Hand-over note, visit to the drone-kit customer

They pack educational drone kits for a large toy company that reopens every price each year. They need a ducted propeller module for the aircraft's nose. Six modules surround a central hub, and children pull them off and regroup them. Volume is 50,000 a year. Aim for 6.50 euros at our gate.

**Flight.** The aircraft weighs 150 g, so each module lifts 25 g in hover, and 35 g at full drive. Supply is 7.4 V, 9 W at full drive. Module mass: 12 g. It turns counter-clockwise seen from above and shows a red light downward.

**The hub is in production, so these are fixed.**
- Modules are hexagons, 77.5 mm across flats. The hub is 28 mm deep, centred on the joint.
- Its socket, with a 1 mm lead-in, takes a cross 12 x 12 x 3 mm with 3.4 mm bars, upright or turned a quarter.
- Four contact pads at 2.5 mm pitch stand 0.7 mm up from the socket's bottom, on both bars.
- 6 x 2 mm N52 magnets sit 19 mm apart behind its face, in line with each bar.
- Its drivers switch motor and lamp, and can read motor current.
- The existing finger guard clips into a round 64 mm opening.

**Use.** Indoors and in yards, 0 to 35 °C. It hits walls and shins, so the outside must be soft. It must survive a 1 m fall on a hard floor. The joint holds at least 4 N, yet parts by hand. The aircraft lands on its modules, with 10 mm of air under the hub. EN 71-1 applies: nothing that holds a magnet may come off under 90 N. Each module goes into a tray pocket of 100 x 90 x 50 mm.

**Repair.** Schools change propellers by hand. Dead motors are changed at a bench without soldering.

**Us.** We mould small plastics and assemble by hand. Our moulds take four slides at most, our foam tools none, and soldering stays in the board room.

## Design

Z is the rotor axis, toward the propeller side. X runs toward the hub. The origin lies in the ring's middle plane.

**What the joint and the arm must carry**

1. *Loads.* Full drive is 35 gf, or 0.34 N. I design for 0.4 N, since a fresh pack gives more than 7.4 V. The rotor sits 77.5 / 2 = 38.75 mm from the hub's face, so the joint sees 0.4 x 38.75 = 15.5 mNm. The harder cases are the 90 N magnet test and the 1 m fall.

**Lift inside a 64 mm opening**

2. *Propeller: 55 mm, two blades, about 30 mm pitch.* The guard fixes the bore at 64 mm, which leaves 4.5 mm at the tips. A 62 mm propeller would lift more at the same speed, but would leave 1 mm, and a knock on a soft-sided ring would push the duct into the blades.

3. *Direct drive by a stock 8520 coreless motor.* Gearing pays when it can turn a much larger propeller, and the bore forbids one. It would also add pieces, grams and cost. Full drive needs an estimated 1.8 mNm at 28,000 rpm. With 4.7 mNm at stall in circuit and 46,000 rpm unloaded, the motor gives 4.7 x (1 - 28/46) = 1.8 mNm. There is no torque to spare, so a smaller, lighter motor is out.

**One arm across the airflow**

4. *A single hollow arm carries the motor.* Three arms would be stiffer, but each covers about 100 mm² of a 2,376 mm² disc, and only one is needed for the leads. At the outer end of the lamp's seat, 24 mm from the axis, I count only the two side walls at their thinnest, 0.7 x 5 mm. The stress is 0.4 x 24 / (2 x 0.7 x 5² / 6) = 1.6 MPa, low for PP. Crashes govern the arm, not thrust.

5. *The cup holds only the rear 9 mm of the can.* The front 11 mm stays bare in the propeller's air. Eight crush ribs with an 8.3 mm seat grip the 8.5 mm can, and four ribs back its rear cap, so pressing on a propeller cannot push the cap out.

6. *Foot behind the cup.* The motor already reaches far to the rear, so a silicone pad there makes the landing leg. Its end is at Z = -30, and the hub's underside is at -14. Once the ring has its foam legs, they land first and the pad backs them up.

**A ring that is soft outside and round inside**

7. *Solid bead foam on a thin PP liner.* Foam alone would not hold a round seat for the guard. A plastic ring with bumpers would be heavier and harder on shins. The liner is 0.8 mm thick, with a 69.5 mm front flange and a 1.6 mm rear lip. The foam, expanded polypropylene of 45 g/L, snaps between them without glue.

8. *The ring tapers from 28 mm deep at the hub to 15 mm opposite.* The depth is needed where the joint is. A constant 28 mm would add about a third to the foam.

9. *Liner, connector block, arm and cup are one moulding.* Separate pieces would need more moulds and joints, which the price does not allow. Ten windows lighten the liner, with slanting struts between them. They are grouped to draw along +Y, -Y and -X. The block's hollow takes the fourth slide, along +X.

**Holding on to the hub, and holding on to the magnets**

10. *A separate PA6 plate closes the block.* It carries the cross and two 6 x 2 mm magnets behind a 0.6 mm wall. I estimate 6.3 N of pull, less 2.2 N from the sprung pins: 4.1 N. About the plate's edge, 13 mm away, that holds 53 mNm against 15.5.

11. *Four screws and four hooks.* Hooks alone would be cheapest, but I expect them to bend out well below 90 N. Welding would end bench repair. The hooks draw the seam shut, and 1.4 x 4 mm screws take 90 / 4 = 22.5 N each.

12. *Contacts.* Four sprung pins lie sunk in a 1.1 mm recess in the cross. They have 1 mm of stroke and use 0.6 mm. Both bars are recessed, so the hub's pads enter either way round.

**Leads that no one has to solder on the line**

13. Motor and lamp board come with leads and plugs. The motor's plug is 1.25 x 4 mm over its latches and passes on edge through a 1.7 x 5 mm way in the arm's root. The two plugs are unlike, so they cannot be swapped. The leads loop over the block's ribs, which lets the plugs be pulled out and gripped. No lead crosses a moving joint.

14. The red lamp sits in the arm's swelling and shines rearward, which is down in flight, through a translucent strip that also closes the arm. Its board leaves 1 mm to the strip, so I take an LED only 0.6 mm high, between the two rails that hold the board.

**Making**

- Frame: PP, tough grade for the cold, injection moulded with four slides.
- Foam ring: beads fused by steam in a tool that only opens and shuts. Its rebates open to the front or rear face.
- Connector plate: PA6, injection moulded without slides, through notches beside the hooks.
- Propeller: red PP, injection moulded, parting along the blade edges. The hub's bore is held to 0.98 to 1.04 mm, so the 1.08 mm knurl always bites.
- Arm lens: natural PP, injection moulded.
- Foot pad: red silicone, compression moulded.
- Boards: FR4, soldered in the board room.
- Bought: motor, LED, magnets, pins, screws, sockets and plugs.

**Assembly**

1. Thread the motor's plug through the cup's floor, press the motor in from the front, and pass the plug through the arm's root.
2. Thread the lamp's plug, seat its board, and snap the lens over it.
3. Set the contact board on its two pegs, push in both plugs and lay the leads in their guides.
4. Glue the magnets into the plate, snap it on, and drive the screws.
5. Push the foam on from the rear and hook its ends over the fins.
6. Press on the propeller, then stretch on the foot pad.

For a new motor, remove the propeller and screws, bend the foam's ends aside, release the hooks and unplug. Then pull the foot, lift out the lens and the lamp board, and drive the motor out through the floor's opening.

**Check against the brief**

- Hover, 25 g: to be tested; estimated at 24,000 rpm.
- Full drive, 35 g: narrowly missed on paper. Scaling from hover gives 25 x (28/24)² = 34 g. A slightly larger propeller of flatter pitch must be tested for 35 g within 9 W; it costs some of the gap at the tips.
- Power, 9 W at full drive: 7.4 V x 1.2 A = 8.9 W estimated; to be tested. A start draws about 3 A for a moment.
- Mass, 12 g: missed, at about 14 g. The motor alone is 5.1 g. Six modules add 12 g to the aircraft, which raises hover to 27 g each. I see no cheap way to save 2 g, so will the customer take 14 g, plus the foam legs that the fall calls for?
- Rotation: met; the blades' raised edges lead counter-clockwise, seen from above.
- Downward red light: met as drawn, with the LED facing down 1 - 0.6 = 0.4 mm inside the lens. How well it shows in a sunny yard is to be tested.
- Hexagon and cross: met, 77.5 mm and 12 x 12 x 3 mm with 3.4 mm bars.
- Hub's magnets and pads: met, 19 mm apart and 2.5 mm pitch; the pads press the pins in by 1 + 0.7 - 1.1 = 0.6 mm.
- Guard: the bore is 64 mm at mid-depth and up to 64.3 mm at the mouth; grip to be tested.
- Tray: met as drawn, 88.7 x 80.5 x 44 mm. The foam legs have 50 - 44 = 6 mm at most to reach past the pad; to be checked once they are drawn.
- Air under the hub: met, 16 mm, and over 13 mm with the pad squashed on to its spigot.
- Joint, 4 N: to be tested; 4.1 N leaves almost no margin. If it falls short, softer pins must make up the difference. A pull of that size parts it by hand.
- Magnet test, 90 N: to be tested. I estimate 75 N a screw against 22.5 N. The motor holds a magnet too, and its press fit is not shown to hold 90 N. EN 71-1 exempts working magnets in electrical components; the customer must confirm that this will do.
- Fall of 1 m: missed on paper, and the cold at 0 °C is still to be tested. The arm is the weak spot. With its roof counted, it may yield at about 16 N along the rotor axis if the foam misses the floor. In a flat fall of the aircraft the pads land first: at 27 g each, a module brings up to 0.027 x 9.81 x 1 = 0.26 J, and 16 N over the 7 - 1 - 3.6 = 2.4 mm until the pad's floor meets the spigot takes 0.04 J. The foam ring needs legs that land before the pad; their crush, and the motor's pull on the arm as they stop the ring, must be worked out and tested, within the tray's 50 mm and at some cost in mass.
- Warmth, 35 °C: not shown. Full drive leaves up to 8.9 - 5.3 = 3.6 W as heat, mostly in the motor. The can's temperature, and the PP cup's grip after creep, must be worked out and then tested.
- Soft outside: met on the five foam sides; the plate's face, and the front and rear of the block and the liner, are hard. Front and rear stay open: foam must stand proud there, or the customer must agree to bare plastic.
- Propeller change by hand: to be tested at both bore limits.
- Motor change without soldering: met.
- Price: not costed; it must be, at 50,000 a year against 6.50 euros, before release. The one-piece frame, stock motor, direct drive and slide-free foam and plate moulds serve it.

One hazard stays with the hub: a stalled motor can overheat in a child's hands. The module's fuse guards against a short only, because a hot stalled motor draws too little above full drive to trip it in time. The hub's driver must cut off a stalled motor. It can read the current, but may not act on it yet; the customer must add or confirm this, and we test it with a held propeller.

I have still to draw the foam legs, the larger propeller, and the contact board's fuse, diode, capacitor and resistor in the model below. All hold up its release, and so does the hub's cut-off.

design.py (build123d, millimetres) builds the pieces and their assembly, and ends with product, the parts list, where each made piece names the folder of its shop programs. Its other words: bodies: what moves as one, the first standing still; joins: how the copies of a body hold; joints: a tree, each at 0 in the pose drawn; stops: copies that meet at the end of a range; springs: their two ends; cables: drawn only; order: each copy with the way it comes from, and how far; show: about six seconds of the product at work; part_of: the larger machine; yearly: how many are made in a year; spec: the ratings, loads, sizes and flows of such a product; turn: leaves its place by turning; drives: what moves each axis; tolerances: datums, sizes and fits that matter, by piece. Part 1 of 2:

FILE: design.py
"""Nose power module: a ducted propeller that clings to its drone by magnets.

In the module's own frame Z is the rotor axis, toward the propeller side (the front),
X runs along the arm to the connector, and the origin lies in the ring's middle plane.
"""

import math
from functools import cache

from build123d import *


# Ring: a hexagon, wedge-shaped from the connector flat to the opposite one
FLATS = 77.5
CORNER_R = 2.5
DEPTH_ROOT = 28
DEPTH_TIP = 15
FOAM_EDGE_R = 0.5
FOAM_DRAFT = 1  # each way from the middle plane
FOAM_END_R = 2
FOAM_PLAY = 0.1
FOAM_GAP = 28.6  # between the ends of the open ring
FOAM_RELIEF = 0.3  # the foam stands back on the connector flat, so that only the plate meets the host
APOTHEM = FLATS / 2
HALF_DEPTH = (DEPTH_ROOT + DEPTH_TIP) / 4
SLOPE = (DEPTH_ROOT - DEPTH_TIP) / 2 / FLATS
FRONT, REAR = 1, -1
REACH = 60  # of trimming bodies, clear of the whole module

# Liner
BORE = 64  # seat of the clip-on guard
BORE_DRAFT = 0.6
MOUTH_R = 0.4
WALL = 0.8
FLANGE_D = 69.5
FLANGE_T = 1
LIP_H = 1.6  # rear lip: the foam snaps behind it, and it stiffens the rim
LIP_T = 1
LIP_LAND = 0.4
HAUNCH = (3.2, 30)  # the flange deepens toward the block: depth there, and how far to each side it runs out
FIN = (1.7, 9)  # two fins hook the foam's ends: reach and height
FIN_SET_BACK = 3  # from the foam's end
FIN_Y = FOAM_GAP / 2 + FIN_SET_BACK
SLIDE_DRAFT = 9  # of the faces between flange and lip; more than the wedge's slope
BAND = 2.8  # liner left in front of and behind the windows
LINER_R = BORE / 2 + WALL
# Windows of one side, in degrees from the arm: near edge at rear and front, far edge at rear and front, way of its slide
WINDOWS = [
    (36, 36, 57, 72, 90),
    (70, 81, 89, 99, 90),
    (100, 108, 116, 124, 90),
    (127, 134, 145, 150, 180),
    (151, 156, 177, 177, 180),
]
WINDOW_DRAFT = 3

# Connector block and plate
BLOCK_W = 28
PLATE_W = 27.8
PLATE_T = 3.8
SEAM_X = APOTHEM - PLATE_T
PLATE_H = 2 * (HALF_DEPTH + SLOPE * SEAM_X)
PLATE_CORNER = (4, 1.5)
PLATE_CORNER_R = 1
PLATE_EDGE_R = 0.4
SEAM_BREAK = 0.25
PLATE_WALL = 0.6  # thin, to bring the magnets near the host's
PLATE_FLOOR = PLATE_T - PLATE_WALL
DRAFT = 1
LEAD_IN = 0.3
ROOT_R = 0.3
CROSS_L = 12  # the host's socket has a 1 mm lead-in for it
CROSS_W = 3.4
CROSS_H = 3
CROSS_R = 0.5
CROSS_EDGE_R = 0.4
CROSS_CORE = (2, 3.4)
CROSS_CORE_AT = 3.5
RECESS = (10, 2)  # in both bars, so that the host's pads enter either way round; the plungers lie sunk in one
RECESS_DEPTH = 1.1
HOOK_AT = 6.8  # four hooks, hidden by the foam
HOOK_W = 3
HOOK_T = 0.7
HOOK_GAP = 1
HOOK_CATCH = 1.6  # from the seam to the edge of the window
HOOK_L = 3.4
BARB = 0.8
BARB_LAND = 0.3
HOOK_PAD = (3, 23, 0.35)  # thickens the wall under each pair of hooks
HOOK_PLAY = 0.1
HOOK_RAMP = 30  # at the barb's root; it bears on the window's edge and draws the seam shut
HOOK_PRELOAD = 0.2  # the ramp keeps the hook bent by so much, and is drawn that far into the edge
HOOK_DROP = 0.15  # the barb's square tip clears the edge by so much, so that it always drops in
HOOK_FACE = BLOCK_W / 2 - WALL - HOOK_PLAY
# Two crush ribs on each edge centre the plate in the block and keep shear off the hooks. The front pair stands closer
# than the rear pair, and lands on two keys in the block if the plate is offered the wrong way round. All
PILOT_SIDE = 10.3
PILOT_FRONT = 6.5
PILOT_REAR = 8.5
PILOT_W = 1.3
PILOT_L = 1.4
PILOT_LAND = 0.5
PILOT_CRUSH = 0.03
KEY_L = 2
RIB_T = 0.7
# Two ribs from wall to wall and one across take the arm's moment, and carry the contact board. All
ROOT_RIB_AT = 2.5
CROSS_RIB_Z = -3.5
RIB_DEPTH = 6  # at most; the liner cuts them off
POST_D = 1.6
PEG = (1, 1.1)  # diameter, length
PEG_HOLE = 1.1
BOARD_REST_L = 2
KEEPER_Y = (4.9, 6.2)  # two ribs of the plate keep the board on its pegs
GUIDE_AT = 8.3  # two notched ribs on each side keep the leads off the seam and the hooks
GUIDE_Z = (CROSS_RIB_Z, 2.5)
GUIDE_W = 3
GUIDE_H = 0.9
# A screw in each corner locks the plate, so that a child cannot pull it off with its magnets (EN 71-1). All
SCREW = (1.4, 4, 1.1)  # thread-forming: diameter, length, point
SCREW_HEAD = (2.7, 1.15)
SCREW_AT = 9.8
SCREW_WAY_D = 1.7
WELL = (3, 1.75, 0.8)  # sinks the head under the plate's face: bore, depth, floor
BOSS_D = 3
BOSS_HOLE = (1.1, 4.5)
BOSS_H = PLATE_T - WELL[1] - WELL[2]  # over the seam

# Two N52 magnets, one with north outward and one with south, pull 6.3 N on their like in the host.
# Four sprung pins between them push back 2.2 N at their working stroke. All
MAGNET_D = 6
MAGNET_T = 2
MAGNET_AT = 9.5
MAGNET_EDGE = 0.15
POCKET_DEPTH = 1.2
GLUE_GAP = 0.1
PINS = 4
PIN_PITCH = 2.5
PIN_D = 1.5
PIN_WAY_D = 1.7
PIN_COLLAR = (2, 0.5)
BOARD_ROOM = 2.1  # between the contact board and the plate's floor
PIN_L = BOARD_ROOM - PIN_COLLAR[1] + PLATE_WALL + CROSS_H - RECESS_DEPTH
PIN_BORE = 1.24
PIN_MOUTH = 0.2
PIN_TAIL = (0.6, 1.5)
PLUNGER_D = 1
PLUNGER_TIP_R = 0.45
PLUNGER_FOOT = (1.2, 0.5)
PLUNGER_STEM = 0.6
PIN_SPRING_D = (0.8, 1.1)
PIN_SPRING_L = PIN_L - PIN_MOUTH - PLUNGER_FOOT[1]
STROKE = 1
WORKING_STROKE = 0.6
PIN_PLAY = 0.04

# Boards
BOARD_T = 0.8
BOARD_R = 0.5
CONTACT_BOARD_W = 11.2
CONTACT_BOARD_Z = (-5, 11.5)
PIN_HOLE = 0.8
CONTACT_BOARD_X = SEAM_X + PLATE_FLOOR - BOARD_ROOM  # its face toward the host, with the pins and sockets
LAMP_BOARD = (10, 3)
LAMP_BOARD_X = 19
LAMP_BOARD_Z = -10.6
LAMP_SEAT_DEPTH = 5
LAMP_PAD = (3.3, 0.6)
LAMP_LED = (1.6, 0.8, 0.6)  # low enough for the lens, and narrow enough for its rails
BOARD_PLAY = 0.1

# Two unlike plugs, which cannot be swapped: length along the leads, width, height
MOTOR_SOCKET = (4.5, 4.2, 1.55)  # Molex Pico-EZmate, 1.2 mm pitch
MOTOR_PLUG = (4.2, 3.4, 1.25)
MOTOR_PITCH = 1.2
PLUG_LATCH = (1, 0.3, 0.4)
LAMP_SOCKET = (2.7, 3.8, 1.75)  # JST SUR, 0.8 mm pitch
LAMP_PLUG = (3.6, 2.6, 1.15)
LAMP_PITCH = 0.8
PLUG_PRESS = 0.04
SOCKET_WALL = 0.3
SOCKET_AT = (2.8, 8.6)

# Leads
MOTOR_LEAD_D = 0.55
LAMP_LEAD_D = 0.4
MOTOR_LEAD_Z = -9.2
LAMP_LEAD_Z = -10.4
LEAD_Y = 0.4
LEAD_PLAY = 0.05
LEAD_BEND_R = (1.8, 5)
LEAD_CLIMB = 54
LEAD_CREST_X = 16.5
LOOP_X = SEAM_X + MOTOR_LEAD_D / 2 + LEAD_PLAY  # the leads loop over the ribs, so that their plugs stand 20 mm out of the block to be gripped
LOOP_R = 3.5

# Arm. Rows: x, width, height of the ridge; it deepens toward its root
ARM = [
    (4, 4.3, -12.8),
    (7, 4.3, -10.7),
    (10, 4.4, -8.9),
    (13, 4.7, -7.5),
    (16, 5.2, -6.5),
    (19, 5.3, -5.8),
    (22, 4.9, -5.3),
    (25, 4.5, -5),
    (28, 4.4, -4.8),
    (30.5, 4.4, -4.7),
    (34, 4.4, -4.7),
]
ARM_ROOF = 3
ARM_SHOULDER = (0.77, 1.4)  # share of the width, and depth under the ridge
ARM_RIDGE = (1, 0.15)
ARM_SKIRT = 12
ARM_DRAFT = 0.7
ARM_ROOT = [(0, 0), (0.45, 0.1), (0.9, 0.35), (1.35, 0.9), (1.7, 1.6)]  # along, flare
ARM_BACK_Z = -13.2
KNEE_ANGLE = 45
KNEE_R = 8
CHANNEL_W = 1.9  # way for the leads
CHANNEL_ROOF = 1.9
LEAD_WAY_Z = (-12.5, -7.5)  # through the arm's root; the motor's plug, 4 mm over its latches, passes on edge
LENS_T = 0.8  # the lamp shines through the arm's back
LENS_X = (4.3, 26.5)
LENS_RIM = 0.75
LENS_PLAY = 0.1
LENS_TONGUE = (2, 1.4, 0.7)
LENS_TUCK = 1
LENS_RAIL = (3.5, 0.7)
LENS_RAIL_X = 19.5
LENS_RAIL_CRUSH = 0.03
# The lens ends in a fork, whose two prongs snap over the cup's floor on either side of the leads. All
FORK_X = (-0.7, 6.2)
FORK_W = 3.2
PRONG = (0.8, 1.8, 1.1)  # thickness, height, and height where the leads cross it
PRONG_BARB = (1.4, 0.5)  # length, reach
PRONG_DROP = 0.05

# Motor cup and foot
CUP_FLATS = 10.4
CUP_CORNER_R = 0.8
CUP_Z = (-23, -11.5)
CUP_DRAFT = 0.5
CUP_PLAY = 0.04
CUP_PRESS = 0.2  # on the can of an 8520 motor; most of it flattens the ribs' crests
GRIP_RIB_W = (0.25, 1)  # a crush rib in each corner of the bore: crest and root
GRIP_LEAD_IN = 0.8
CAP_RIBS = 4  # they back the motor's rear cap
CAP_RIB_AT = 3.1
CUP_SLOT_Z = -19
SPIGOT_D = 6.8
SPIGOT_L = 3.6
SPIGOT_SLIT = 4.5
FOOT_BARB = (0.7, 1.6, 2.2)  # on the spigot, each under a window in the floor: reach, depth of the catch, width
FOOT_BARB_AT = (90, 180, 270)
BARB_WINDOW_PLAY = 0.05
BARB_WINDOW_DRAFT = 2
FOOT_D = (10.2, 8)  # the red pad behind the cup
FOOT_L = 7
FOOT_R = 2
FOOT_STRETCH = 0.6
FOOT_FLOOR = 1
FOOT_ROOM_D = 5.4

# Motor: coreless
MOTOR_D = 8.5
MOTOR_L = 20
MOTOR_Z = -0.5
CAN_WALL = 0.35
CAN_FRONT = 0.7
CAN_EDGE_R = 0.8
SHAFT_D = 1
SHAFT_OUT = 5.5
KNURL = (1.08, 2.6, 10)  # straight, under the propeller: diameter, length, teeth
TUBE_D = 2.6
TUBE_Z = (-14, 0.6)
SLEEVE = (2, 1.5)
SLEEVE_PLAY = 0.03
FIELD_D = 6.4
FIELD_Z = (-13.5, -1.5)
WINDING_D = (6.8, 7.4)
WINDING_Z = (-15.6, -1.5)
WASHER_T = 0.2
END_PLAY = 0.05
ROTOR_HUB_T = 1
COMMUTATOR = (1.3, 2.6)
CAP_L = 3.2
CAP_FLOOR = 1.2
CAP_ROOM = 6
BRUSH = (2.6, 0.1, 0.7)
BRUSH_Z = -17.6
TERMINAL_D = 0.5
TERMINAL = (1.3, (COMMUTATOR[0] + BRUSH[1]) / 2)

# Propeller, counter-clockwise from the front; own origin on the hub's rear face
PROP_D = 55
PROP_Z = 1
PROP_ANGLE = 120
HUB_D = 4
HUB_L = 4.8
HUB_CAP = (3.2, 0.7)
HUB_EDGE_R = 0.3
HUB_BORE = 1  # on the 1 mm motor shaft, whose knurl bites by 0.08
HUB_BORE_LIMITS = (-0.02, 0.04)  # the core pin is trimmed to these, so that every hub grips and still goes on by hand
HUB_BORE_L = MOTOR_Z + SHAFT_OUT - PROP_Z
BLADE_Z = 3
BLADE_EDGE = 0.4  # blunt enough to fill
BLADE_CAMBER = 0.05
# Rows: radius, width, blade angle, thickness; 30 mm pitch outside the root
BLADE = [
    (1.2, 2.9, 28, 1.3),
    (3, 4.4, 30, 1.25),
    (5, 5.5, 31, 1.2),
    (7.5, 6.4, 29, 1.15),
    (10, 6.9, 25, 1.1),
    (13, 7.2, 20, 1.05),
    (15.5, 7.3, 17, 1),
    (18, 7.1, 15, 0.95),
    (20.5, 6.6, 13, 0.9),
    (23, 5.7, 12, 0.85),
    (25, 4.5, 11, 0.8),
    (26.4, 3.2, 10, 0.75),
    (27.2, 1.8, 10, 0.6),
    (PROP_D / 2, 0.6, 10, 0.45),
]

POSE = Location((0, 0, APOTHEM), (90, 0, -30))
FROM_BASE = (Align.CENTER, Align.CENTER, Align.MIN)
FROM_TOP = (Align.CENTER, Align.CENTER, Align.MAX)


def tan(degrees):
    return math.tan(math.radians(degrees))


def polar(radius, degrees):
    return Vector(radius, 0).rotate(Axis.Z, degrees)


def face_plane(side):
    """The ring's front or rear face, its normal pointing out."""
    return Plane((0, 0, side * HALF_DEPTH), x_dir=(1, 0, side * SLOPE), z_dir=(-SLOPE, 0, side))


def turned(points, place=Plane.XY):
    """A body of revolution from its (radius, height) corners."""
    with BuildPart() as body:
        with BuildSketch(Plane.XZ):
            Polygon(*points, align=None)
        revolve()
    return body.part.moved(place.location)


def wedge(inset=0):
    """All that lies between the ring's two faces."""
    with BuildPart() as body:
        Box(2 * REACH, 2 * REACH, 2 * REACH)
        for side in (FRONT, REAR):
            split(bisect_by=face_plane(side).offset(-inset), keep=Keep.BOTTOM)
    return body.part


def beyond(side, depth):
    """All outward of a shallow cone that lies so deep under a face at the liner."""
    height = lambda radius: (radius - LINER_R) * tan(SLIDE_DRAFT) - depth
    return turned([(0, height(BORE / 4)), (BORE / 4, height(BORE / 4)), (1.5 * REACH, height(1.5 * REACH)), (1.5 * REACH, REACH), (0, REACH)], face_plane(side))


def duct(radius):
    """The drafted bore, or the liner's outside."""
    lean = DEPTH_ROOT * tan(BORE_DRAFT)
    return turned([(0, -DEPTH_ROOT), (radius - lean, -DEPTH_ROOT), (radius + lean, DEPTH_ROOT), (0, DEPTH_ROOT)])


def keyhole(radius, width, length):
    """The outline of the liner with its connector block."""
    with BuildSketch() as outline:
        Circle(radius)
        Rectangle(length, width, align=(Align.MIN, Align.CENTER))
        fillet([v for v in outline.vertices() if 0 < v.X < radius - 1], FOAM_END_R)
    return outline.sketch


def rim(side, radius, depth, width, length):
    """The flange, or a rebate for it in the foam."""
    with BuildPart() as body:
        extrude(keyhole(radius, width, length), amount=side * DEPTH_ROOT)
        add(beyond(side, depth), mode=Mode.INTERSECT)
    return body.part


def haunch(radius=FLANGE_D / 2, width=BLOCK_W, length=SEAM_X):
    """The flange's deep part beside the block, where a knock on the ring bends it most, or a rebate for it in the foam."""
    depth, run = HAUNCH
    with BuildPart() as body:
        with BuildSketch(Plane(face_plane(FRONT).location * Plane.YZ.location)):
            half = [(run + 1, 1), (run, -FLANGE_T / 2), (BLOCK_W / 2 - WALL, -depth)]
            Polygon(*half, *[(-y, z) for y, z in reversed(half)], align=None)
        extrude(amount=REACH)
        extrude(keyhole(radius, width, length), amount=DEPTH_ROOT, mode=Mode.INTERSECT)
    return body.part


def plate_outline(inset=0):
    """The connector plate seen from the host: a square with its corners cut."""
    x, y, (cut_x, cut_y) = PLATE_W / 2, PLATE_H / 2, PLATE_CORNER
    half = [(x, cut_y - y), (x, y - cut_y), (x - cut_x, y), (cut_x - x, y)]
    with BuildSketch() as outline:
        Polygon(*half, *[(-u, -v) for u, v in half], align=None)
        if inset:
            offset(amount=-inset, kind=Kind.INTERSECTION)
        fillet(outline.vertices(), PLATE_CORNER_R)
    return outline.sketch


def window(near_rear, near_front, far_rear, far_front, way):
    """One window of the liner. Its edges are radial, or lean as far as the slide needs."""
    near_way = min((near_rear + near_front) / 2, way - WINDOW_DRAFT)
    far_way = max((far_rear + far_front) / 2, way + WINDOW_DRAFT)
    edges = []
    for rear, front, edge_way in ((near_rear, near_front, near_way), (far_rear, far_front, far_way)):
        a, b = polar(BORE / 2, rear), polar(BORE / 2, front)
        a += (0, 0, REAR * (HALF_DEPTH + SLOPE * a.X - BAND))
        b += (0, 0, FRONT * (HALF_DEPTH + SLOPE * b.X - BAND))
        edges.append((a, (b - a) / (b.Z - a.Z), polar(5 * WALL, edge_way)))
    with BuildPart() as body:
        for z in (-HALF_DEPTH - 1, HALF_DEPTH + 1):
            (near, near_out), (far, far_out) = [(a + rise * (z - a.Z), out) for a, rise, out in edges]
            with BuildSketch(Plane.XY.offset(z)):
                Polygon(*[(p.X, p.Y) for p in (near - near_out, near + near_out, far + far_out, far - far_out)], align=None)
        loft(ruled=True)
        for side in (FRONT, REAR):
            add(beyond(side, BAND), mode=Mode.SUBTRACT)
    return body.part


@cache
def block_room():
    """The hollow of the connector block, with the way for the leads into the arm."""
    with BuildPart() as body:
        extrude(Plane.YZ.offset(SEAM_X) * plate_outline(WALL - HOOK_PLAY), amount=-SEAM_X / 4, taper=DRAFT)
        add(wedge(WALL), mode=Mode.INTERSECT)
        add(duct(LINER_R), mode=Mode.SUBTRACT)
        with BuildSketch(Plane.YZ.offset(LENS_X[1] - WALL)):
            with Locations((0, LEAD_WAY_Z[0])):
                Rectangle(CHANNEL_W - 2 * BOARD_PLAY, LEAD_WAY_Z[1] - LEAD_WAY_Z[0], align=(Align.CENTER, Align.MIN))
            fillet(vertices().group_by(Axis.Y)[-1], WALL)
        extrude(amount=LINER_R + 2 * WALL - LENS_X[1], taper=-CUP_DRAFT)
    return body.part


def behind_arm(inset=0):
    """All behind the arm's back: level under the cup, up the knee, level again to the liner."""
    drop = ARM_BACK_Z - CUP_Z[0]
    knee_x = CUP_FLATS / 2 + drop / tan(KNEE_ANGLE) + KNEE_R * tan(KNEE_ANGLE / 2)
    centre, radius = Vector(knee_x, ARM_BACK_Z - KNEE_R), KNEE_R + inset
    foot = (CUP_FLATS / 2 - inset * tan(KNEE_ANGLE / 2), CUP_Z[0] + inset)
    with BuildPart() as body:
        with BuildSketch(Plane.XZ):
            with BuildLine():
                knee = CenterArc(centre, radius, 90, KNEE_ANGLE)
                Polyline(knee @ 1, foot, (-REACH, foot[1]), (-REACH, -REACH), (REACH, -REACH), (REACH, ARM_BACK_Z + inset), knee @ 0)
            make_face()
        extrude(amount=CUP_FLATS, both=True)
    return body.part


def arm_section(x, width, top):
    """Straight drafted flanks under a pointed roof."""
    lean = tan(ARM_DRAFT)
    eave = (width / 2 - ARM_ROOF * lean, top - ARM_ROOF)
    hem = (eave[0] + ARM_SKIRT * lean, eave[1] - ARM_SKIRT)
    roof = [eave, (width / 2 * ARM_SHOULDER[0], top - ARM_SHOULDER[1]), (ARM_RIDGE[0] / 2, top - ARM_RIDGE[1])]
    with BuildSketch(Plane.YZ.offset(x)) as section:
        with BuildLine():
            Polyline((-eave[0], eave[1]), (-hem[0], hem[1]), hem, eave)
            Spline(*roof, (0, top), *[(-y, z) for y, z in reversed(roof)], tangents=((-lean, 1), (-lean, -1)))
        make_face()
    return section.sketch


def arm():
    """The arm: ridged in front, swelling round the lamp, flaring into the liner."""
    *rows, _ = ARM
    x, width, top = rows[-1]
    with BuildPart() as body:
        loft([arm_section(*row) for row in rows])
        loft([arm_section(x + along, width + 2 * flare, top + flare) for along, flare in ARM_ROOT])
        add(behind_arm(), mode=Mode.SUBTRACT)
    return body.part


@cache
def channel():
    """The hollow of the arm, open at its back, from the cup's wall to the closed root."""
    half = CHANNEL_W / 2
    with BuildPart() as body:
        for x, _, top in ARM:
            spring, hem = top - CHANNEL_ROOF - half, half + ARM_SKIRT * tan(ARM_DRAFT)
            with BuildSketch(Plane.YZ.offset(x)):
                with BuildLine():
                    Polyline((-half, spring), (-hem, spring - ARM_SKIRT), (hem, spring - ARM_SKIRT), (half, spring))
                    ThreePointArc((half, spring), (0, spring + half), (-half, spring))
                make_face()
        loft()
        split(bisect_by=Plane((CUP_FLATS / 2, 0, CUP_SLOT_Z), z_dir=(1, 0, -tan(ARM_DRAFT))))
        split(bisect_by=Plane((LENS_X[1] - LEAD_IN, 0, ARM_BACK_Z), z_dir=(-1, 0, -tan(ARM_DRAFT))))
    return body.part


def lens_blank(play=0):
    """The strip that closes the arm, or its rebate, running out at the back."""
    side = [(x, width / 2 - LENS_RIM - play) for x, width, _ in ARM]
    with BuildPart() as body:
        with BuildSketch():
            with BuildLine():
                Spline(side)
                Spline([(x, -y) for x, y in side])
                for x, y in (side[0], side[-1]):
                    Line((x, y), (x, -y))
            make_face()
        extrude(amount=DEPTH_ROOT, dir=(0, 0, -1))
        split(bisect_by=Plane.YZ.offset(LENS_X[0] + play))
        split(bisect_by=Plane.YZ.offset(LENS_X[1] - play), keep=Keep.BOTTOM)
        add(behind_arm(LENS_T), mode=Mode.INTERSECT)
    return body.part


def octagon(flats, corner_r=0):
    with BuildSketch() as outline:
        RegularPolygon(flats / 2, 8, major_radius=False, rotation=22.5)
        if corner_r:
            fillet(vertices(), corner_r)
    return outline.sketch


@cache
def motor_room():
    """The cup's drafted bore, less the straight ribs that grip the 8.5 mm can."""
    floor, mouth = CUP_Z[0] + WALL, CUP_Z[1]
    seat, (crest, root) = (MOTOR_D - CUP_PRESS) / 2, GRIP_RIB_W
    with BuildPart() as ribs:
        with BuildSketch(Plane.XY.offset(floor)):
            with PolarLocations(seat, 8, 22.5):
                Polygon((-ROOT_R / 2, crest / 2), (-ROOT_R / 2, -crest / 2), (WALL, -root / 2), (WALL, root / 2), align=None)
        extrude(amount=mouth - floor, taper=CUP_DRAFT)
        add(turned([(0, floor), (seat, floor), (seat, mouth - GRIP_LEAD_IN), (seat + GRIP_LEAD_IN, mouth), (0, mouth)]), mode=Mode.SUBTRACT)
    with BuildPart() as body:
        extrude(Plane.XY.offset(floor) * octagon(MOTOR_D + 2 * CUP_PLAY), amount=mouth - floor, taper=-CUP_DRAFT)
        add(ribs.part, mode=Mode.SUBTRACT)
    return body.part


def liner_room():
    """The foam's bore, and the gap between its ends."""
    top = DEPTH_ROOT / 2 + 1
    with BuildPart() as body:
        extrude(Plane.XY.offset(top) * keyhole(LINER_R + top * tan(BORE_DRAFT), FOAM_GAP, REACH), amount=-2 * top, taper=BORE_DRAFT)
    return body.part


def lip_rebate():
    with BuildPart() as body:
        Cylinder(LINER_R + LIP_H + FOAM_PLAY, DEPTH_ROOT, align=FROM_TOP)
        add(beyond(REAR, LIP_T), mode=Mode.INTERSECT)
    return body.part


def fin_slots():
    """They open toward the front, under the flange."""
    tip = math.sqrt(LINER_R**2 - FIN_Y**2) + FIN[0]
    with BuildPart() as body:
        with BuildSketch(Plane.XY.offset(-FIN[1] / 2 - LEAD_IN)):
            with Locations(*[(tip, side * (FIN_Y - FOAM_PLAY / 2 + (WALL + LEAD_IN) / 2)) for side in (1, -1)]):
                Rectangle(3 * FIN[0], WALL + LEAD_IN, align=(Align.MAX, Align.CENTER))
        extrude(amount=DEPTH_ROOT, taper=-CUP_DRAFT)
        Cylinder(FLANGE_D / 2, REACH, mode=Mode.INTERSECT)
    return body.part


@cache
def make_foam_ring():
    """Solid bead foam, right up to the liner's windows."""
    with BuildPart() as ring:
        with BuildSketch():
            RegularPolygon(APOTHEM, 6, major_radius=False, rotation=30)
            split(bisect_by=Plane.YZ.offset(APOTHEM - FOAM_RELIEF), keep=Keep.BOTTOM)
            fillet(vertices(), CORNER_R)
        extrude(amount=DEPTH_ROOT / 2 + 1, both=True, taper=FOAM_DRAFT)
        add(wedge(), mode=Mode.INTERSECT)
        fillet([e for face in ring.faces() if abs(face.normal_at().Z) > 0.9 for e in face.edges()], FOAM_EDGE_R)
        add(liner_room(), mode=Mode.SUBTRACT)
        # Rebates for the flange, its haunch, the lip and the fins
        add(rim(FRONT, FLANGE_D / 2 + FOAM_PLAY, FLANGE_T, FOAM_GAP, REACH), mode=Mode.SUBTRACT)
        add(haunch(FLANGE_D / 2 + FOAM_PLAY, FOAM_GAP, REACH), mode=Mode.SUBTRACT)
        add(lip_rebate(), mode=Mode.SUBTRACT)
        add(fin_slots(), mode=Mode.SUBTRACT)
    return ring.part


def connector_block():
    """The solid block, its sides blended into the liner."""
    with BuildPart() as body:
        extrude(keyhole(LINER_R - WALL / 4, BLOCK_W, SEAM_X), amount=DEPTH_ROOT / 2, both=True)
    return body.part


@cache
def liner():
    """The liner with its flange, snap lip and connector block, before any openings."""
    catch = lambda radius: (radius, (radius - LINER_R) * tan(SLIDE_DRAFT) - LIP_T)
    crest = catch(LINER_R + LIP_H)
    lip = [catch(BORE / 2 - WALL), crest, (crest[0], crest[1] + LIP_LAND), (LINER_R - LIP_H / 3, LIP_H), (BORE / 2 - WALL, LIP_H)]
    with BuildPart() as body:
        add(duct(LINER_R))
        add(rim(FRONT, FLANGE_D / 2, FLANGE_T, BLOCK_W, SEAM_X))
        add(haunch())
        add(turned(lip, face_plane(REAR)))
        add(connector_block())
        add(wedge(), mode=Mode.INTERSECT)
        add(duct(BORE / 2), mode=Mode.SUBTRACT)
        front = body.faces().filter_by(face_plane(FRONT)).sort_by(SortBy.AREA)[-1]
        fillet(front.inner_wires()[0].edges(), MOUTH_R)
    return body.part


def fin(side):
    """It stands in a slot near the foam's end, and points so that a pull on the foam draws it deeper."""
    root = math.sqrt(LINER_R**2 - FIN_Y**2)
    with BuildPart() as body:
        with BuildSketch(Plane.XZ.offset(-side * (FIN_Y + WALL / 2))):
            x, z = root + FIN[0], FIN[1] / 2
            Polygon((root - 2 * WALL, -z), (root, -z), (x, FIN[0] - z), (x, z), (root - 2 * WALL, z), align=None)
        extrude(amount=WALL / 2, both=True)
        add(duct(LINER_R - WALL / 2), mode=Mode.SUBTRACT)
    return body.part


def catch_outline(radius):
    """The catch and crest of a barb on the spigot, or of the foot pad's groove."""
    reach, depth, _ = FOOT_BARB
    return [(radius, -depth), (radius + reach, -depth), (radius + reach, -depth - BARB_LAND)]


def barb_places():
    return [Location((0, 0, CUP_Z[0]), (0, 0, angle)) for angle in FOOT_BARB_AT]


@cache
def cup():
    """The octagonal motor cup, with the barbed spigot for the foot pad."""
    radius, root = SPIGOT_D / 2, (SPIGOT_D - WALL) / 2
    with BuildPart() as barb:
        add(turned([(root, -FOOT_BARB[1]), *catch_outline(radius), (root, LEAD_IN / 2 - SPIGOT_L)]))
        Box(SPIGOT_D, FOOT_BARB[2], SPIGOT_L, align=(Align.MIN, Align.CENTER, Align.MAX), mode=Mode.INTERSECT)
    with BuildPart() as body:
        extrude(Plane.XY.offset(CUP_Z[0]) * octagon(CUP_FLATS, CUP_CORNER_R), amount=CUP_Z[1] - CUP_Z[0], taper=CUP_DRAFT)
        add(turned([(0, 0), (radius, 0), (radius, LEAD_IN - SPIGOT_L), (radius - LEAD_IN / 2, -SPIGOT_L), (0, -SPIGOT_L)], Plane.XY.offset(CUP_Z[0])))
        with Locations(*barb_places()):
            add(barb.part)
    return body.part


@cache
def barb_windows():
    """Through the cup's floor down to each barb's catch, so that no barb is an undercut."""
    reach, depth, width = FOOT_BARB
    with BuildPart() as body:
        with BuildSketch(*[Plane(place).offset(-depth) for place in barb_places()]):
            with Locations((SPIGOT_D / 2 + reach + BARB_WINDOW_PLAY, 0)):
                Rectangle(2 * reach, width + 2 * BARB_WINDOW_PLAY, align=(Align.MAX, Align.CENTER))
        extrude(amount=depth + WALL, taper=-BARB_WINDOW_DRAFT)
        Cylinder(SPIGOT_D / 2, 2 * REACH, mode=Mode.SUBTRACT)
    return body.part


def cap_ribs():
    floor = CUP_Z[0] + WALL
    with BuildPart() as body:
        with BuildSketch(Plane.XY.offset(floor)):
            with PolarLocations(CAP_RIB_AT, CAP_RIBS, 180 / CAP_RIBS):
                Rectangle((MOTOR_D + WALL) / 2 - CAP_RIB_AT, WALL, align=(Align.MIN, Align.CENTER))
        extrude(amount=MOTOR_Z - MOTOR_L - floor)
    return body.part


def peg_places():
    return [(side * ROOT_RIB_AT, CROSS_RIB_Z) for side in (1, -1)]


def screw_places():
    return [Pos(x * SCREW_AT, y * SCREW_AT) for x in (1, -1) for y in (1, -1)]


@cache
def block_ribs():
    """All that stands in the block's room: ribs, keys, the board's seat, the leads' guides and the screws' bosses."""
    seam, seat = Plane.YZ.offset(SEAM_X), Plane.YZ.offset(CONTACT_BOARD_X - BOARD_T)
    with BuildPart() as body:
        with BuildSketch(seam):
            with GridLocations(2 * ROOT_RIB_AT, 0, 2, 1):
                Rectangle(RIB_T, PLATE_H)
            with Locations((0, CROSS_RIB_Z)):
                Rectangle(2 * GUIDE_AT + GUIDE_W, RIB_T)
            with Locations(*[(side * PILOT_FRONT, -PLATE_H / 2) for side in (1, -1)]):
                Rectangle(RIB_T, WALL + KEY_L, align=(Align.CENTER, Align.MIN))
            with Locations(*[(side * GUIDE_AT, GUIDE_Z[1]) for side in (1, -1)]):
                Rectangle(GUIDE_W, RIB_T)
        extrude(amount=-RIB_DEPTH, taper=-CUP_DRAFT)
        add(wedge(WALL / 2), mode=Mode.INTERSECT)
        # The board lies on two posts with pegs, and on a rest under each socket
        with BuildSketch(seat):
            with Locations(*peg_places()):
                Circle(POST_D / 2)
        extrude(amount=-RIB_DEPTH, taper=-CUP_DRAFT)
        with Locations(*[seat * Pos(*place) for place in peg_places()]):
            radius, length = PEG[0] / 2, PEG[1]
            add(turned([(0, 0), (radius, 0), (radius, length - LEAD_IN), (radius - LEAD_IN / 2, length), (0, length)]))
        with BuildSketch(seam):
            with Locations(*[(side * ROOT_RIB_AT, SOCKET_AT[1]) for side in (1, -1)]):
                Rectangle(RIB_T, BOARD_REST_L)
        extrude(amount=CONTACT_BOARD_X - BOARD_T - SEAM_X)
        # Each guide has a notch as wide as its pair of leads
        with BuildSketch(seam):
            for side, lead in ((-1, MOTOR_LEAD_D), (1, LAMP_LEAD_D)):
                with Locations(*[(side * GUIDE_AT, z) for z in GUIDE_Z]):
                    Rectangle(GUIDE_W, RIB_T)
                    Rectangle(2 * (lead + LEAD_PLAY), RIB_T, mode=Mode.SUBTRACT)
        extrude(amount=GUIDE_H)
        # Bosses for the plate's screws
        with BuildSketch(seam.offset(BOSS_H)):
            with Locations(*screw_places()):
                Circle(BOSS_D / 2)
        extrude(amount=-RIB_DEPTH, taper=-CUP_DRAFT)
        with Locations(*[seam.offset(BOSS_H) * place for place in screw_places()]):
            radius, depth = BOSS_HOLE[0] / 2, BOSS_HOLE[1]
            add(turned([(0, 0), (radius + LEAD_IN, 0), (radius, -LEAD_IN), (radius, -depth), (0, -depth)]), mode=Mode.SUBTRACT)
        add(duct(LINER_R - WALL / 2), mode=Mode.SUBTRACT)
    return body.part


@cache
def make_frame():
    with BuildPart() as frame:
        add(liner())
        for row in WINDOWS:
            opening = window(*row)
            add([opening, opening.mirror(Plane.XZ)], mode=Mode.SUBTRACT)
        add([fin(side) for side in (1, -1)])
        add(arm())
        add(cup())
        # Inside the cup
        add(motor_room(), mode=Mode.SUBTRACT)
        add(cap_ribs())
        add(lead_slot(), mode=Mode.SUBTRACT)
        add(barb_windows(), mode=Mode.SUBTRACT)
        # Inside the arm
        add(channel(), mode=Mode.SUBTRACT)
        add(lamp_seat(), mode=Mode.SUBTRACT)
        add(lens_blank(), mode=Mode.SUBTRACT)
        # Inside the connector block
        add(block_room(), mode=Mode.SUBTRACT)
        add(block_ribs())
        add([hook_windows(side) for side in (1, -1)], mode=Mode.SUBTRACT)
    return frame.part


def hook_windows(side):
    with BuildPart() as body:
        with Locations(*[(SEAM_X - HOOK_CATCH, side * BLOCK_W / 2, z) for z in (HOOK_AT, -HOOK_AT)]):
            Box(HOOK_L - HOOK_CATCH + LEAD_IN, 3 * WALL, HOOK_W + 2 * LEAD_IN, align=(Align.MAX, Align.CENTER, Align.CENTER))
    return body.part


@cache
def lead_slot():
    """The way out of the cup for the motor's plug and leads: through the floor and the slit spigot, and under the wall into the arm."""
    end = CUP_Z[0] - SPIGOT_L
    with BuildPart() as body:
        with BuildSketch(Plane.XY.offset(end)):
            Circle(SPIGOT_D / 2 - WALL)
            Rectangle(CUP_FLATS / 2, SPIGOT_SLIT, align=(Align.MIN, Align.CENTER))
        extrude(amount=SPIGOT_L, taper=CUP_DRAFT)
        # The opening in the floor, which takes the lens's fork
        with Locations((FORK_X[0] - LEAD_IN, 0, CUP_Z[0])):
            Box(FORK_X[1] - FORK_X[0] + LEAD_IN + LENS_PLAY, FORK_W + 2 * LENS_PLAY, PRONG[1] + LENS_PLAY, align=(Align.MIN, Align.CENTER, Align.MIN))
        with BuildSketch(Plane.XY.offset(end)):
            Rectangle(CUP_FLATS / 2 + 2 * LENS_RIM, CHANNEL_W, align=(Align.MIN, Align.CENTER))
        extrude(amount=CUP_SLOT_Z - end, taper=CUP_DRAFT)
    return body.part


def lamp_seat():
    with BuildPart() as body:
        with BuildSketch(Plane((LAMP_BOARD_X, 0, LAMP_BOARD_Z))):
            Rectangle(*[size + 2 * BOARD_PLAY for size in LAMP_BOARD])
        extrude(amount=-LAMP_SEAT_DEPTH, taper=-CUP_DRAFT)
    return body.part


def prong():
    """One prong of the lens's fork, with its barb."""
    (tip, root), (thick, high, waist), (length, reach) = FORK_X, PRONG, PRONG_BARB
    base, outer = CUP_Z[0], FORK_W / 2
    catch, top = base + WALL + PRONG_DROP, base + high
    heel = [(CUP_FLATS / 2, base), (root, base + (root - CUP_FLATS / 2) * tan(KNEE_ANGLE)), (root - thick, top), (LENS_X[0], top)]
    with BuildPart() as body:
        with BuildSketch(Plane.XZ.offset(-outer)):
            Polygon((tip, base), *heel, (tip + 2 * length, base + waist), (tip + length + LEAD_IN, base + waist), (tip + length, top), (tip, top), align=None)
        extrude(amount=thick)
        with BuildSketch(Plane.YZ.offset(tip)):
            Polygon((outer, catch), (outer + reach, catch), (outer + reach, catch + LEAD_IN / 2), (outer, top), align=None)
        extrude(amount=length)
    return body.part


@cache
def make_arm_lens():
    with BuildPart() as lens:
        add(lens_blank(LENS_PLAY))
        add(behind_arm(), mode=Mode.SUBTRACT)
        # Two rails keep the lamp board on its ledges, and are a light press in its seat
        outer, low, high = LAMP_BOARD[1] / 2 + BOARD_PLAY + LENS_RAIL_CRUSH, ARM_BACK_Z + LENS_T / 2, LAMP_BOARD_Z - BOARD_T
        with BuildSketch(Plane.YZ.offset(LENS_RAIL_X)):
            Polygon((outer - LENS_RAIL[1], low), (outer, low), (outer, high - LEAD_IN), (outer - LEAD_IN / 2, high), (outer - LENS_RAIL[1], high), align=None)
            mirror(about=Plane.YZ)
        extrude(amount=LENS_RAIL[0] / 2, both=True)
        # The tongue tucks into the leads' way, and the fork snaps into the cup's floor
        with Locations((LENS_X[1] + LENS_TUCK, 0, ARM_BACK_Z + LENS_T)):
            Box(*LENS_TONGUE, align=(Align.MAX, Align.CENTER, Align.MIN))
        add([prong(), prong().mirror(Plane.XZ)])
    return lens.part


def hook_places():
    return [Location((0, y * HOOK_AT), angle) for angle in (0, 180) for y in (1, -1)]


def barb_outline():
    """A hook's barb from its tip back to its arm: lead-in, land, square catch and ramp."""
    bears, catch = HOOK_FACE + HOOK_PLAY + HOOK_PRELOAD, -HOOK_CATCH - HOOK_DROP
    ramp = [(bears + HOOK_DROP / tan(HOOK_RAMP), catch), (HOOK_FACE, (bears - HOOK_FACE) * tan(HOOK_RAMP) - HOOK_CATCH)]
    return [(HOOK_FACE - HOOK_PLAY, -HOOK_L), (HOOK_FACE + BARB, catch - BARB_LAND), (HOOK_FACE + BARB, catch), *ramp]


@cache
def make_connector_plate():
    """Origin in the middle of the seam, Z toward the host, X along the row of pins."""
    top = PLATE_T + CROSS_H
    with BuildPart() as plate:
        extrude(plate_outline(), amount=PLATE_T, taper=DRAFT)
        fillet(plate.faces().sort_by(Axis.Z)[-1].edges(), PLATE_EDGE_R)
        chamfer(plate.faces().sort_by(Axis.Z)[0].edges(), SEAM_BREAK)
        # The cross that enters the host's socket
        for size in ((CROSS_L, CROSS_W), (CROSS_W, CROSS_L)):
            with BuildSketch(Plane.XY.offset(PLATE_T)):
                RectangleRounded(*size, CROSS_R)
            extrude(amount=CROSS_H, taper=DRAFT)
        fillet(plate.faces().sort_by(Axis.Z)[-1].edges(), CROSS_EDGE_R)
        fillet(plate.faces().filter_by(Plane.XY).sort_by(Axis.Z)[-2].inner_wires()[0].edges(), ROOT_R)
        with BuildSketch(Plane.XY.offset(top)):
            SlotOverall(*RECESS)
            SlotOverall(*RECESS, rotation=90)
            Rectangle(RECESS[0] / 2, RECESS[1], align=(Align.MIN, Align.CENTER))
        extrude(amount=-RECESS_DEPTH, mode=Mode.SUBTRACT)
        # Hollow, and the cored bar of the cross
        extrude(plate_outline(RIB_T), amount=PLATE_FLOOR, taper=DRAFT, mode=Mode.SUBTRACT)
        fillet(plate.faces().filter_by(Plane.XY).sort_by(Axis.Z)[1].edges(), ROOT_R)
        with BuildSketch(Plane.XY.offset(PLATE_FLOOR)):
            with GridLocations(0, 2 * CROSS_CORE_AT, 1, 2):
                Rectangle(*CROSS_CORE)
        extrude(amount=CROSS_H - RECESS_DEPTH, taper=DRAFT, mode=Mode.SUBTRACT)
        # Pads under the hooks
        with Locations(Pos(0, 0, PLATE_FLOOR)):
            with GridLocations(2 * (HOOK_FACE + LEAD_IN) - HOOK_PAD[0], 0, 2, 1):
                Box(*HOOK_PAD, align=FROM_TOP)
        # Pockets for the magnets
        pocket = MAGNET_D / 2 + GLUE_GAP
        with BuildSketch(Plane.XY.offset(PLATE_FLOOR + ROOT_R)):
            with PolarLocations(MAGNET_AT, 2):
                Circle(pocket + PLATE_WALL)
                Rectangle(PLATE_W / 2 - MAGNET_AT - WALL / 2, MAGNET_D / 2, align=(Align.MIN, Align.CENTER))
        extrude(amount=-POCKET_DEPTH - ROOT_R, taper=DRAFT)
        with Locations(*[(side * MAGNET_AT, 0, PLATE_FLOOR - POCKET_DEPTH) for side in (1, -1)]):
            add(turned([(0, 0), (pocket + LEAD_IN / 2, 0), (pocket, LEAD_IN), (pocket, POCKET_DEPTH), (0, POCKET_DEPTH)]), mode=Mode.SUBTRACT)
        # Keepers over the contact board's edges
        with Locations(Pos(0, 0, PLATE_FLOOR)):
            with GridLocations(sum(KEEPER_Y), 0, 2, 1):
                Box(KEEPER_Y[1] - KEEPER_Y[0], RIB_T, BOARD_ROOM - BOARD_PLAY, align=FROM_TOP)
        # Ways for the pins
        with Locations(Plane((0, 0, PLATE_FLOOR), z_dir=(0, 0, -1))):
            with GridLocations(PIN_PITCH, 0, PINS, 1):
                CounterSinkHole(PIN_WAY_D / 2, PIN_WAY_D / 2 + LEAD_IN, CROSS_H, 60)
        # Hooks, each in a notch of the skirt
        for place in hook_places():
            with Locations(place * Pos(HOOK_FACE - HOOK_PLAY, 0)):
                Box(2 * WALL, HOOK_W + 2 * HOOK_GAP, PLATE_T, align=(Align.MIN, Align.CENTER, Align.MIN), mode=Mode.SUBTRACT)
            root, back = HOOK_FACE - HOOK_PLAY, HOOK_FACE - HOOK_T - 2 * HOOK_PLAY
            with BuildSketch(Plane(place * Plane.XZ.location)):
                Polygon((back - 2 * ROOT_R, PLATE_FLOOR), (back, PLATE_FLOOR - 2 * ROOT_R), (HOOK_FACE - HOOK_T, -HOOK_L), *barb_outline(), (root, PLATE_FLOOR), align=None)
            extrude(amount=HOOK_W / 2, both=True)
        # Pilot ribs
        level, beside = PLATE_H / 2 - WALL, BLOCK_W / 2 - WALL + PILOT_CRUSH  # the front and rear walls close in by themselves
        for angle, edge, at in ((0, level, PILOT_FRONT), (90, beside, PILOT_SIDE), (180, level, PILOT_REAR), (270, beside, PILOT_SIDE)):
            for x in (at, -at):
                with BuildSketch(Plane(Rot(0, 0, angle) * Plane.YZ.offset(x).location)):
                    Polygon((edge - PILOT_W, PLATE_FLOOR), (edge - PILOT_W + LEAD_IN, -PILOT_L), (edge - LEAD_IN, -PILOT_L), (edge, -PILOT_LAND), (edge, 0), (edge + LEAD_IN, 0), (edge + LEAD_IN, PLATE_FLOOR), align=None)
                extrude(amount=RIB_T / 2, both=True)
        # Wells for the screws, each tied to the skirt by two ribs
        with BuildSketch(Plane.XY.offset(BOSS_H)):
            with Locations(*screw_places()):
                Circle(WELL[0] / 2 + PLATE_WALL)
            with GridLocations(beside + LEAD_IN + SCREW_AT, 2 * PILOT_SIDE, 2, 2):
                Rectangle(beside + LEAD_IN - SCREW_AT, RIB_T)
            with GridLocations(2 * PILOT_REAR, level + LEAD_IN + SCREW_AT, 2, 2):
                Rectangle(RIB_T, level + LEAD_IN - SCREW_AT)
        extrude(amount=PLATE_FLOOR - BOSS_H)
        with Locations(*[Pos(0, 0, PLATE_T) * place for place in screw_places()]):
            radius, depth, hole = WELL[0] / 2, WELL[1], SCREW_WAY_D / 2
            add(turned([(0, 0), (radius + depth * tan(DRAFT), 0), (radius, -depth), (hole, -depth), (hole, BOSS_H - PLATE_T), (0, BOSS_H - PLATE_T)]), mode=Mode.SUBTRACT)
    return plate.part


def blade_line(width, angle):
    """Trailing edge, crown and leading edge of a blade section's middle line."""
    rise = width / 2 * tan(angle)
    return Vector(-width / 2, BLADE_Z - rise), Vector(0, BLADE_Z + BLADE_CAMBER * width), Vector(width / 2, BLADE_Z + rise)


@cache
def make_propeller():
    with BuildPart() as blade:
        for radius, width, angle, thickness in BLADE:
            trail, crown, lead = blade_line(width, angle)
            edge, belly = Vector(0, BLADE_EDGE / 2), Vector(0, thickness / 2)
            with BuildSketch(Plane.YZ.offset(radius)):
                with BuildLine():
                    Spline(trail + edge, crown + belly, lead + edge)
                    Line(lead + edge, lead - edge)
                    Spline(lead - edge, crown - belly, trail - edge)
                    Line(trail - edge, trail + edge)
                make_face()
        loft()
    with BuildPart() as propeller:
        Cylinder(HUB_D / 2, HUB_L, align=FROM_BASE)
        with Locations((0, 0, HUB_L)):
            Cylinder(HUB_CAP[0] / 2, HUB_CAP[1], align=FROM_BASE)
        circles = propeller.edges().filter_by(GeomType.CIRCLE)
        fillet(circles.group_by(Axis.Z)[-1] + circles.group_by(SortBy.RADIUS)[-1], HUB_EDGE_R)
        with PolarLocations(0, 2):
            add(blade.part)
        bore = HUB_BORE / 2
        add(turned([(0, 0), (bore + LEAD_IN, 0), (bore, LEAD_IN), (bore, HUB_BORE_L), (0, HUB_BORE_L)]), mode=Mode.SUBTRACT)
    return propeller.part


@cache
def make_foot_pad():
    """Origin on the face that meets the cup."""
    bore, depth = (SPIGOT_D - FOOT_STRETCH) / 2, FOOT_L - FOOT_FLOOR
    with BuildPart() as foot:
        Cone(FOOT_D[1] / 2, FOOT_D[0] / 2, FOOT_L, align=FROM_TOP)
        fillet(foot.edges().sort_by(Axis.Z)[0], FOOT_R)
        add(turned([(0, 0), (bore + LEAD_IN, 0), (bore, -LEAD_IN), *catch_outline(bore), (FOOT_ROOM_D / 2, -depth), (0, -depth)]), mode=Mode.SUBTRACT)
    return foot.part


@cache
def make_contact_board():
    """Origin between the middle pins; Y runs toward the front."""
    with BuildPart() as board:
        with BuildSketch():
            with Locations((0, sum(CONTACT_BOARD_Z) / 2)):
                RectangleRounded(CONTACT_BOARD_W, CONTACT_BOARD_Z[1] - CONTACT_BOARD_Z[0], BOARD_R)
            with GridLocations(PIN_PITCH, 0, PINS, 1):
                Circle(PIN_HOLE / 2, mode=Mode.SUBTRACT)
            with Locations(*peg_places()):
                Circle(PEG_HOLE / 2, mode=Mode.SUBTRACT)
        extrude(amount=BOARD_T)
    return board.part


@cache
def make_lamp_board():
    with BuildPart() as board:
        with BuildSketch():
            RectangleRounded(*LAMP_BOARD, BOARD_R)
        extrude(amount=BOARD_T)
    return board.part


# Bought pieces


def tube(outer, inner, low, high):
    with BuildPart() as body:
        with BuildSketch(Plane.XY.offset(low)):
            Circle(outer / 2)
            Circle(inner / 2, mode=Mode.SUBTRACT)
        extrude(amount=high - low)
    return body.part


def make_magnet():
    with BuildPart() as magnet:
        Cylinder(MAGNET_D / 2, MAGNET_T, align=FROM_BASE)
        chamfer(magnet.edges().filter_by(GeomType.CIRCLE), MAGNET_EDGE)
    return magnet.part


def make_plate_screw():
    """Pan head; origin under the head. Its cross recess is left out"""
    (diameter, length, point), (head, height) = SCREW, SCREW_HEAD
    with BuildPart() as screw:
        Cylinder(head / 2, height, align=FROM_BASE)
        fillet(screw.edges().sort_by(Axis.Z)[-1], height / 2)
        add(turned([(0, 0), (diameter / 2, 0), (diameter / 2, point - length), (LEAD_IN / 2, -length), (0, -length)]))
    return screw.part


def plug(size, socket, latched=False):
    """Plug and socket share one origin, on the board under the socket's middle; the leads leave along X."""
    with BuildPart() as body:
        with Locations((SOCKET_WALL - socket[0] / 2, 0, SOCKET_WALL)):
            Box(*size, align=(Align.MIN, Align.CENTER, Align.MIN))
        if latched:
            with Locations((0, 0, socket[2] / 2)):
                Box(PLUG_LATCH[0], size[1] + 2 * PLUG_LATCH[1], PLUG_LATCH[2])
    return body.part


def make_motor_plug():
    return plug(MOTOR_PLUG, MOTOR_SOCKET, latched=True)


def make_motor_socket():
    with BuildPart() as socket:
        Box(*MOTOR_SOCKET, align=FROM_BASE)
        add(make_motor_plug(), mode=Mode.SUBTRACT)
    return socket.part


def make_lamp_plug():
    return plug(LAMP_PLUG, LAMP_SOCKET)


def make_lamp_socket():
    with BuildPart() as socket:
        Box(*LAMP_SOCKET, align=FROM_BASE)
        length, width, height = LAMP_PLUG
        add(plug((length, width - PLUG_PRESS, height - PLUG_PRESS), LAMP_SOCKET), mode=Mode.SUBTRACT)
    return socket.part


def make_lamp_led():
    """Origin on the board, under its middle."""
    with BuildPart() as led:
        Box(*LAMP_LED, align=FROM_BASE)
    return led.part


def make_pin_barrel():
    """Origin on the collar's front face."""
    with BuildPart() as pin:
        Cylinder(PIN_D / 2, PIN_L, align=FROM_BASE)
        Cylinder(PIN_COLLAR[0] / 2, PIN_COLLAR[1], align=FROM_TOP)
        Cylinder(PIN_TAIL[0] / 2, PIN_COLLAR[1] + PIN_TAIL[1], align=FROM_TOP)
        Cylinder(PIN_BORE / 2, PIN_L - PIN_MOUTH, align=FROM_BASE, mode=Mode.SUBTRACT)
        Cylinder((PLUNGER_D + PIN_PLAY) / 2, PIN_L, align=FROM_BASE, mode=Mode.SUBTRACT)
    return pin.part

def make_pin_plunger():
    with BuildPart() as plunger:
        with Locations((0, 0, PIN_L - PIN_MOUTH)):
            Cylinder(PLUNGER_D / 2, PIN_MOUTH + STROKE, align=FROM_BASE)
            Cylinder(PLUNGER_FOOT[0] / 2, PLUNGER_FOOT[1], align=FROM_TOP)
        with Locations((0, 0, STROKE)):
            Cylinder(PLUNGER_STEM / 2, PIN_SPRING_L - STROKE, align=FROM_BASE)
        fillet(plunger.edges().sort_by(Axis.Z)[-1], PLUNGER_TIP_R)
    return plunger.part


def make_pin_spring():
    return tube(PIN_SPRING_D[1], PIN_SPRING_D[0], 0, PIN_SPRING_L)


def make_motor_can():
    """The motor's pieces share one origin, in the can's front face."""
    with BuildPart() as can:
        Cylinder(MOTOR_D / 2, MOTOR_L, align=FROM_TOP)
        fillet(can.edges().sort_by(Axis.Z)[-1], CAN_EDGE_R)
        with Locations((0, 0, -CAN_FRONT)):
            Cylinder(MOTOR_D / 2 - CAN_WALL, MOTOR_L, align=FROM_TOP, mode=Mode.SUBTRACT)
        Hole(TUBE_D / 2)
    return can.part


def make_motor_bearing_tube():
    return tube(TUBE_D, SLEEVE[0], *TUBE_Z)


def make_motor_sleeve():
    return tube(SLEEVE[0], SHAFT_D + SLEEVE_PLAY, 0, SLEEVE[1])


def make_motor_magnet():
    return tube(FIELD_D, TUBE_D, *FIELD_Z)


def make_motor_cap():
    with BuildPart() as cap:
        with Locations((0, 0, -MOTOR_L)):
            Cylinder(MOTOR_D / 2 - CAN_WALL, CAP_L, align=FROM_BASE)
        with Locations((0, 0, CAP_FLOOR - MOTOR_L)):
            Cylinder(CAP_ROOM / 2, CAP_L, align=FROM_BASE, mode=Mode.SUBTRACT)
        with Locations(TERMINAL, (TERMINAL[0], -TERMINAL[1])):
            Hole(TERMINAL_D / 2, MOTOR_L)
    return cap.part


def make_motor_brush():
    """A wiper on its terminal post."""
    with BuildPart() as brush:
        with Locations((0, 0, -MOTOR_L)):
            Cylinder(TERMINAL_D / 2, MOTOR_L + BRUSH_Z + BRUSH[2] / 2, align=FROM_BASE)
        with Locations((0, 0, BRUSH_Z)):
            Box(*BRUSH, align=(Align.MAX, Align.CENTER, Align.CENTER))
    return brush.part


def make_motor_shaft():
    with BuildPart() as shaft:
        with Locations((0, 0, SHAFT_OUT)):
            Cylinder(SHAFT_D / 2, SHAFT_OUT - WINDING_Z[0] + COMMUTATOR[1], align=FROM_TOP)
        chamfer(shaft.edges().sort_by(Axis.Z)[-1], MAGNET_EDGE)
        diameter, length, teeth = KNURL
        with BuildSketch(Plane.XY.offset(SHAFT_OUT - 2 * LEAD_IN)):
            with PolarLocations(diameter / 2 - MAGNET_EDGE, teeth):
                RegularPolygon(MAGNET_EDGE, 4)
        extrude(amount=-length)
    return shaft.part


def make_motor_winding():
    return tube(WINDING_D[1], WINDING_D[0], *WINDING_Z)


def make_motor_commutator():
    with BuildPart() as commutator:
        with Locations((0, 0, WINDING_Z[0])):
            Cylinder(WINDING_D[0] / 2, ROTOR_HUB_T, align=FROM_BASE)
            Cylinder(SLEEVE[0] / 2, TUBE_Z[0] - END_PLAY - WASHER_T - WINDING_Z[0], align=FROM_BASE)
            Cylinder(COMMUTATOR[0] / 2, COMMUTATOR[1], align=FROM_TOP)
        Hole(SHAFT_D / 2, MOTOR_L)
    return commutator.part


def make_motor_washer():
    return tube(SLEEVE[0], SHAFT_D, TUBE_Z[0] - END_PLAY - WASHER_T, TUBE_Z[0] - END_PLAY)


AT_MOTOR = POSE * Pos(0, 0, MOTOR_Z)
AT_PLATE = POSE * Plane.YZ.offset(SEAM_X).location
AT_BOARD = POSE * Plane.YZ.offset(CONTACT_BOARD_X - BOARD_T).location
AT_MOTOR_SOCKET = AT_BOARD * Location((-SOCKET_AT[0], SOCKET_AT[1], BOARD_T), 180)
AT_LAMP_SOCKET = AT_BOARD * Pos(*SOCKET_AT, BOARD_T)
AT_PINS = [AT_BOARD * Pos(((PINS - 1) / 2 - k) * PIN_PITCH, 0, BOARD_T + PIN_COLLAR[1]) for k in range(PINS)]

if __name__ == "__main__":
    assembly = Compound(children=[
        POSE * make_frame(),  # Frame-1
        POSE * make_foam_ring(),  # Foam ring-1
        POSE * make_arm_lens(),  # Arm lens-1
        POSE * Location((LAMP_BOARD_X, 0, LAMP_BOARD_Z), (180, 0, 0)) * make_lamp_board(),  # Lamp board-1
        POSE * Location((LAMP_BOARD_X, 0, LAMP_BOARD_Z - BOARD_T), (180, 0, 0)) * make_lamp_led(),  # Lamp LED-1
        POSE * Pos(0, 0, CUP_Z[0]) * make_foot_pad(),  # Foot pad-1
        AT_PLATE * make_connector_plate(),  # Connector plate-1
        *[AT_PLATE * place * Pos(0, 0, PLATE_T - WELL[1]) * make_plate_screw() for place in screw_places()],  # Plate screw
        AT_BOARD * make_contact_board(),  # Contact board-1
        AT_MOTOR_SOCKET * make_motor_socket(),  # Motor socket-1
        AT_MOTOR_SOCKET * make_motor_plug(),  # Motor plug-1
        AT_LAMP_SOCKET * make_lamp_socket(),  # Lamp socket-1
        AT_LAMP_SOCKET * make_lamp_plug(),  # Lamp plug-1
        *[AT_PLATE * Pos(side * MAGNET_AT, 0, PLATE_FLOOR - MAGNET_T) * make_magnet() for side in (1, -1)],  # Magnet
        *[place * make_pin_barrel() for place in AT_PINS],  # Pin barrel
        *[place * make_pin_plunger() for place in AT_PINS],  # Pin plunger
        *[place * make_pin_spring() for place in AT_PINS],  # Pin spring
        AT_MOTOR * make_motor_can(),  # Motor can-1
        AT_MOTOR * make_motor_bearing_tube(),  # Motor bearing tube-1
        *[AT_MOTOR * Pos(0, 0, z) * make_motor_sleeve() for z in (TUBE_Z[1] - SLEEVE[1], TUBE_Z[0])],  # Motor sleeve
        AT_MOTOR * make_motor_magnet(),  # Motor magnet-1
        AT_MOTOR * make_motor_cap(),  # Motor cap-1
        *[AT_MOTOR * Pos(TERMINAL[0], side * TERMINAL[1]) * make_motor_brush() for side in (1, -1)],  # Motor brush
        AT_MOTOR * make_motor_shaft(),  # Motor shaft-1
        AT_MOTOR * make_motor_winding(),  # Motor winding-1
        AT_MOTOR * make_motor_commutator(),  # Motor commutator-1
        AT_MOTOR * make_motor_washer(),  # Motor washer-1
        POSE * Location((0, 0, PROP_Z), (0, 0, PROP_ANGLE)) * make_propeller(),  # Propeller-1
    ])


def point(x, y, z):
    """A place in the module's frame, in the product's."""
    return [round(v, 3) for v in (POSE * Pos(x, y, z)).position]


def way(x, y, z, length=1):
    return [round(v, 5) for v in (POSE * Pos(*Vector(x, y, z).normalized() * length)).position - POSE.position]


def in_pin(number, height):
    return [round(v, 3) for v in (AT_PINS[number - 1] * Pos(0, 0, height)).position]
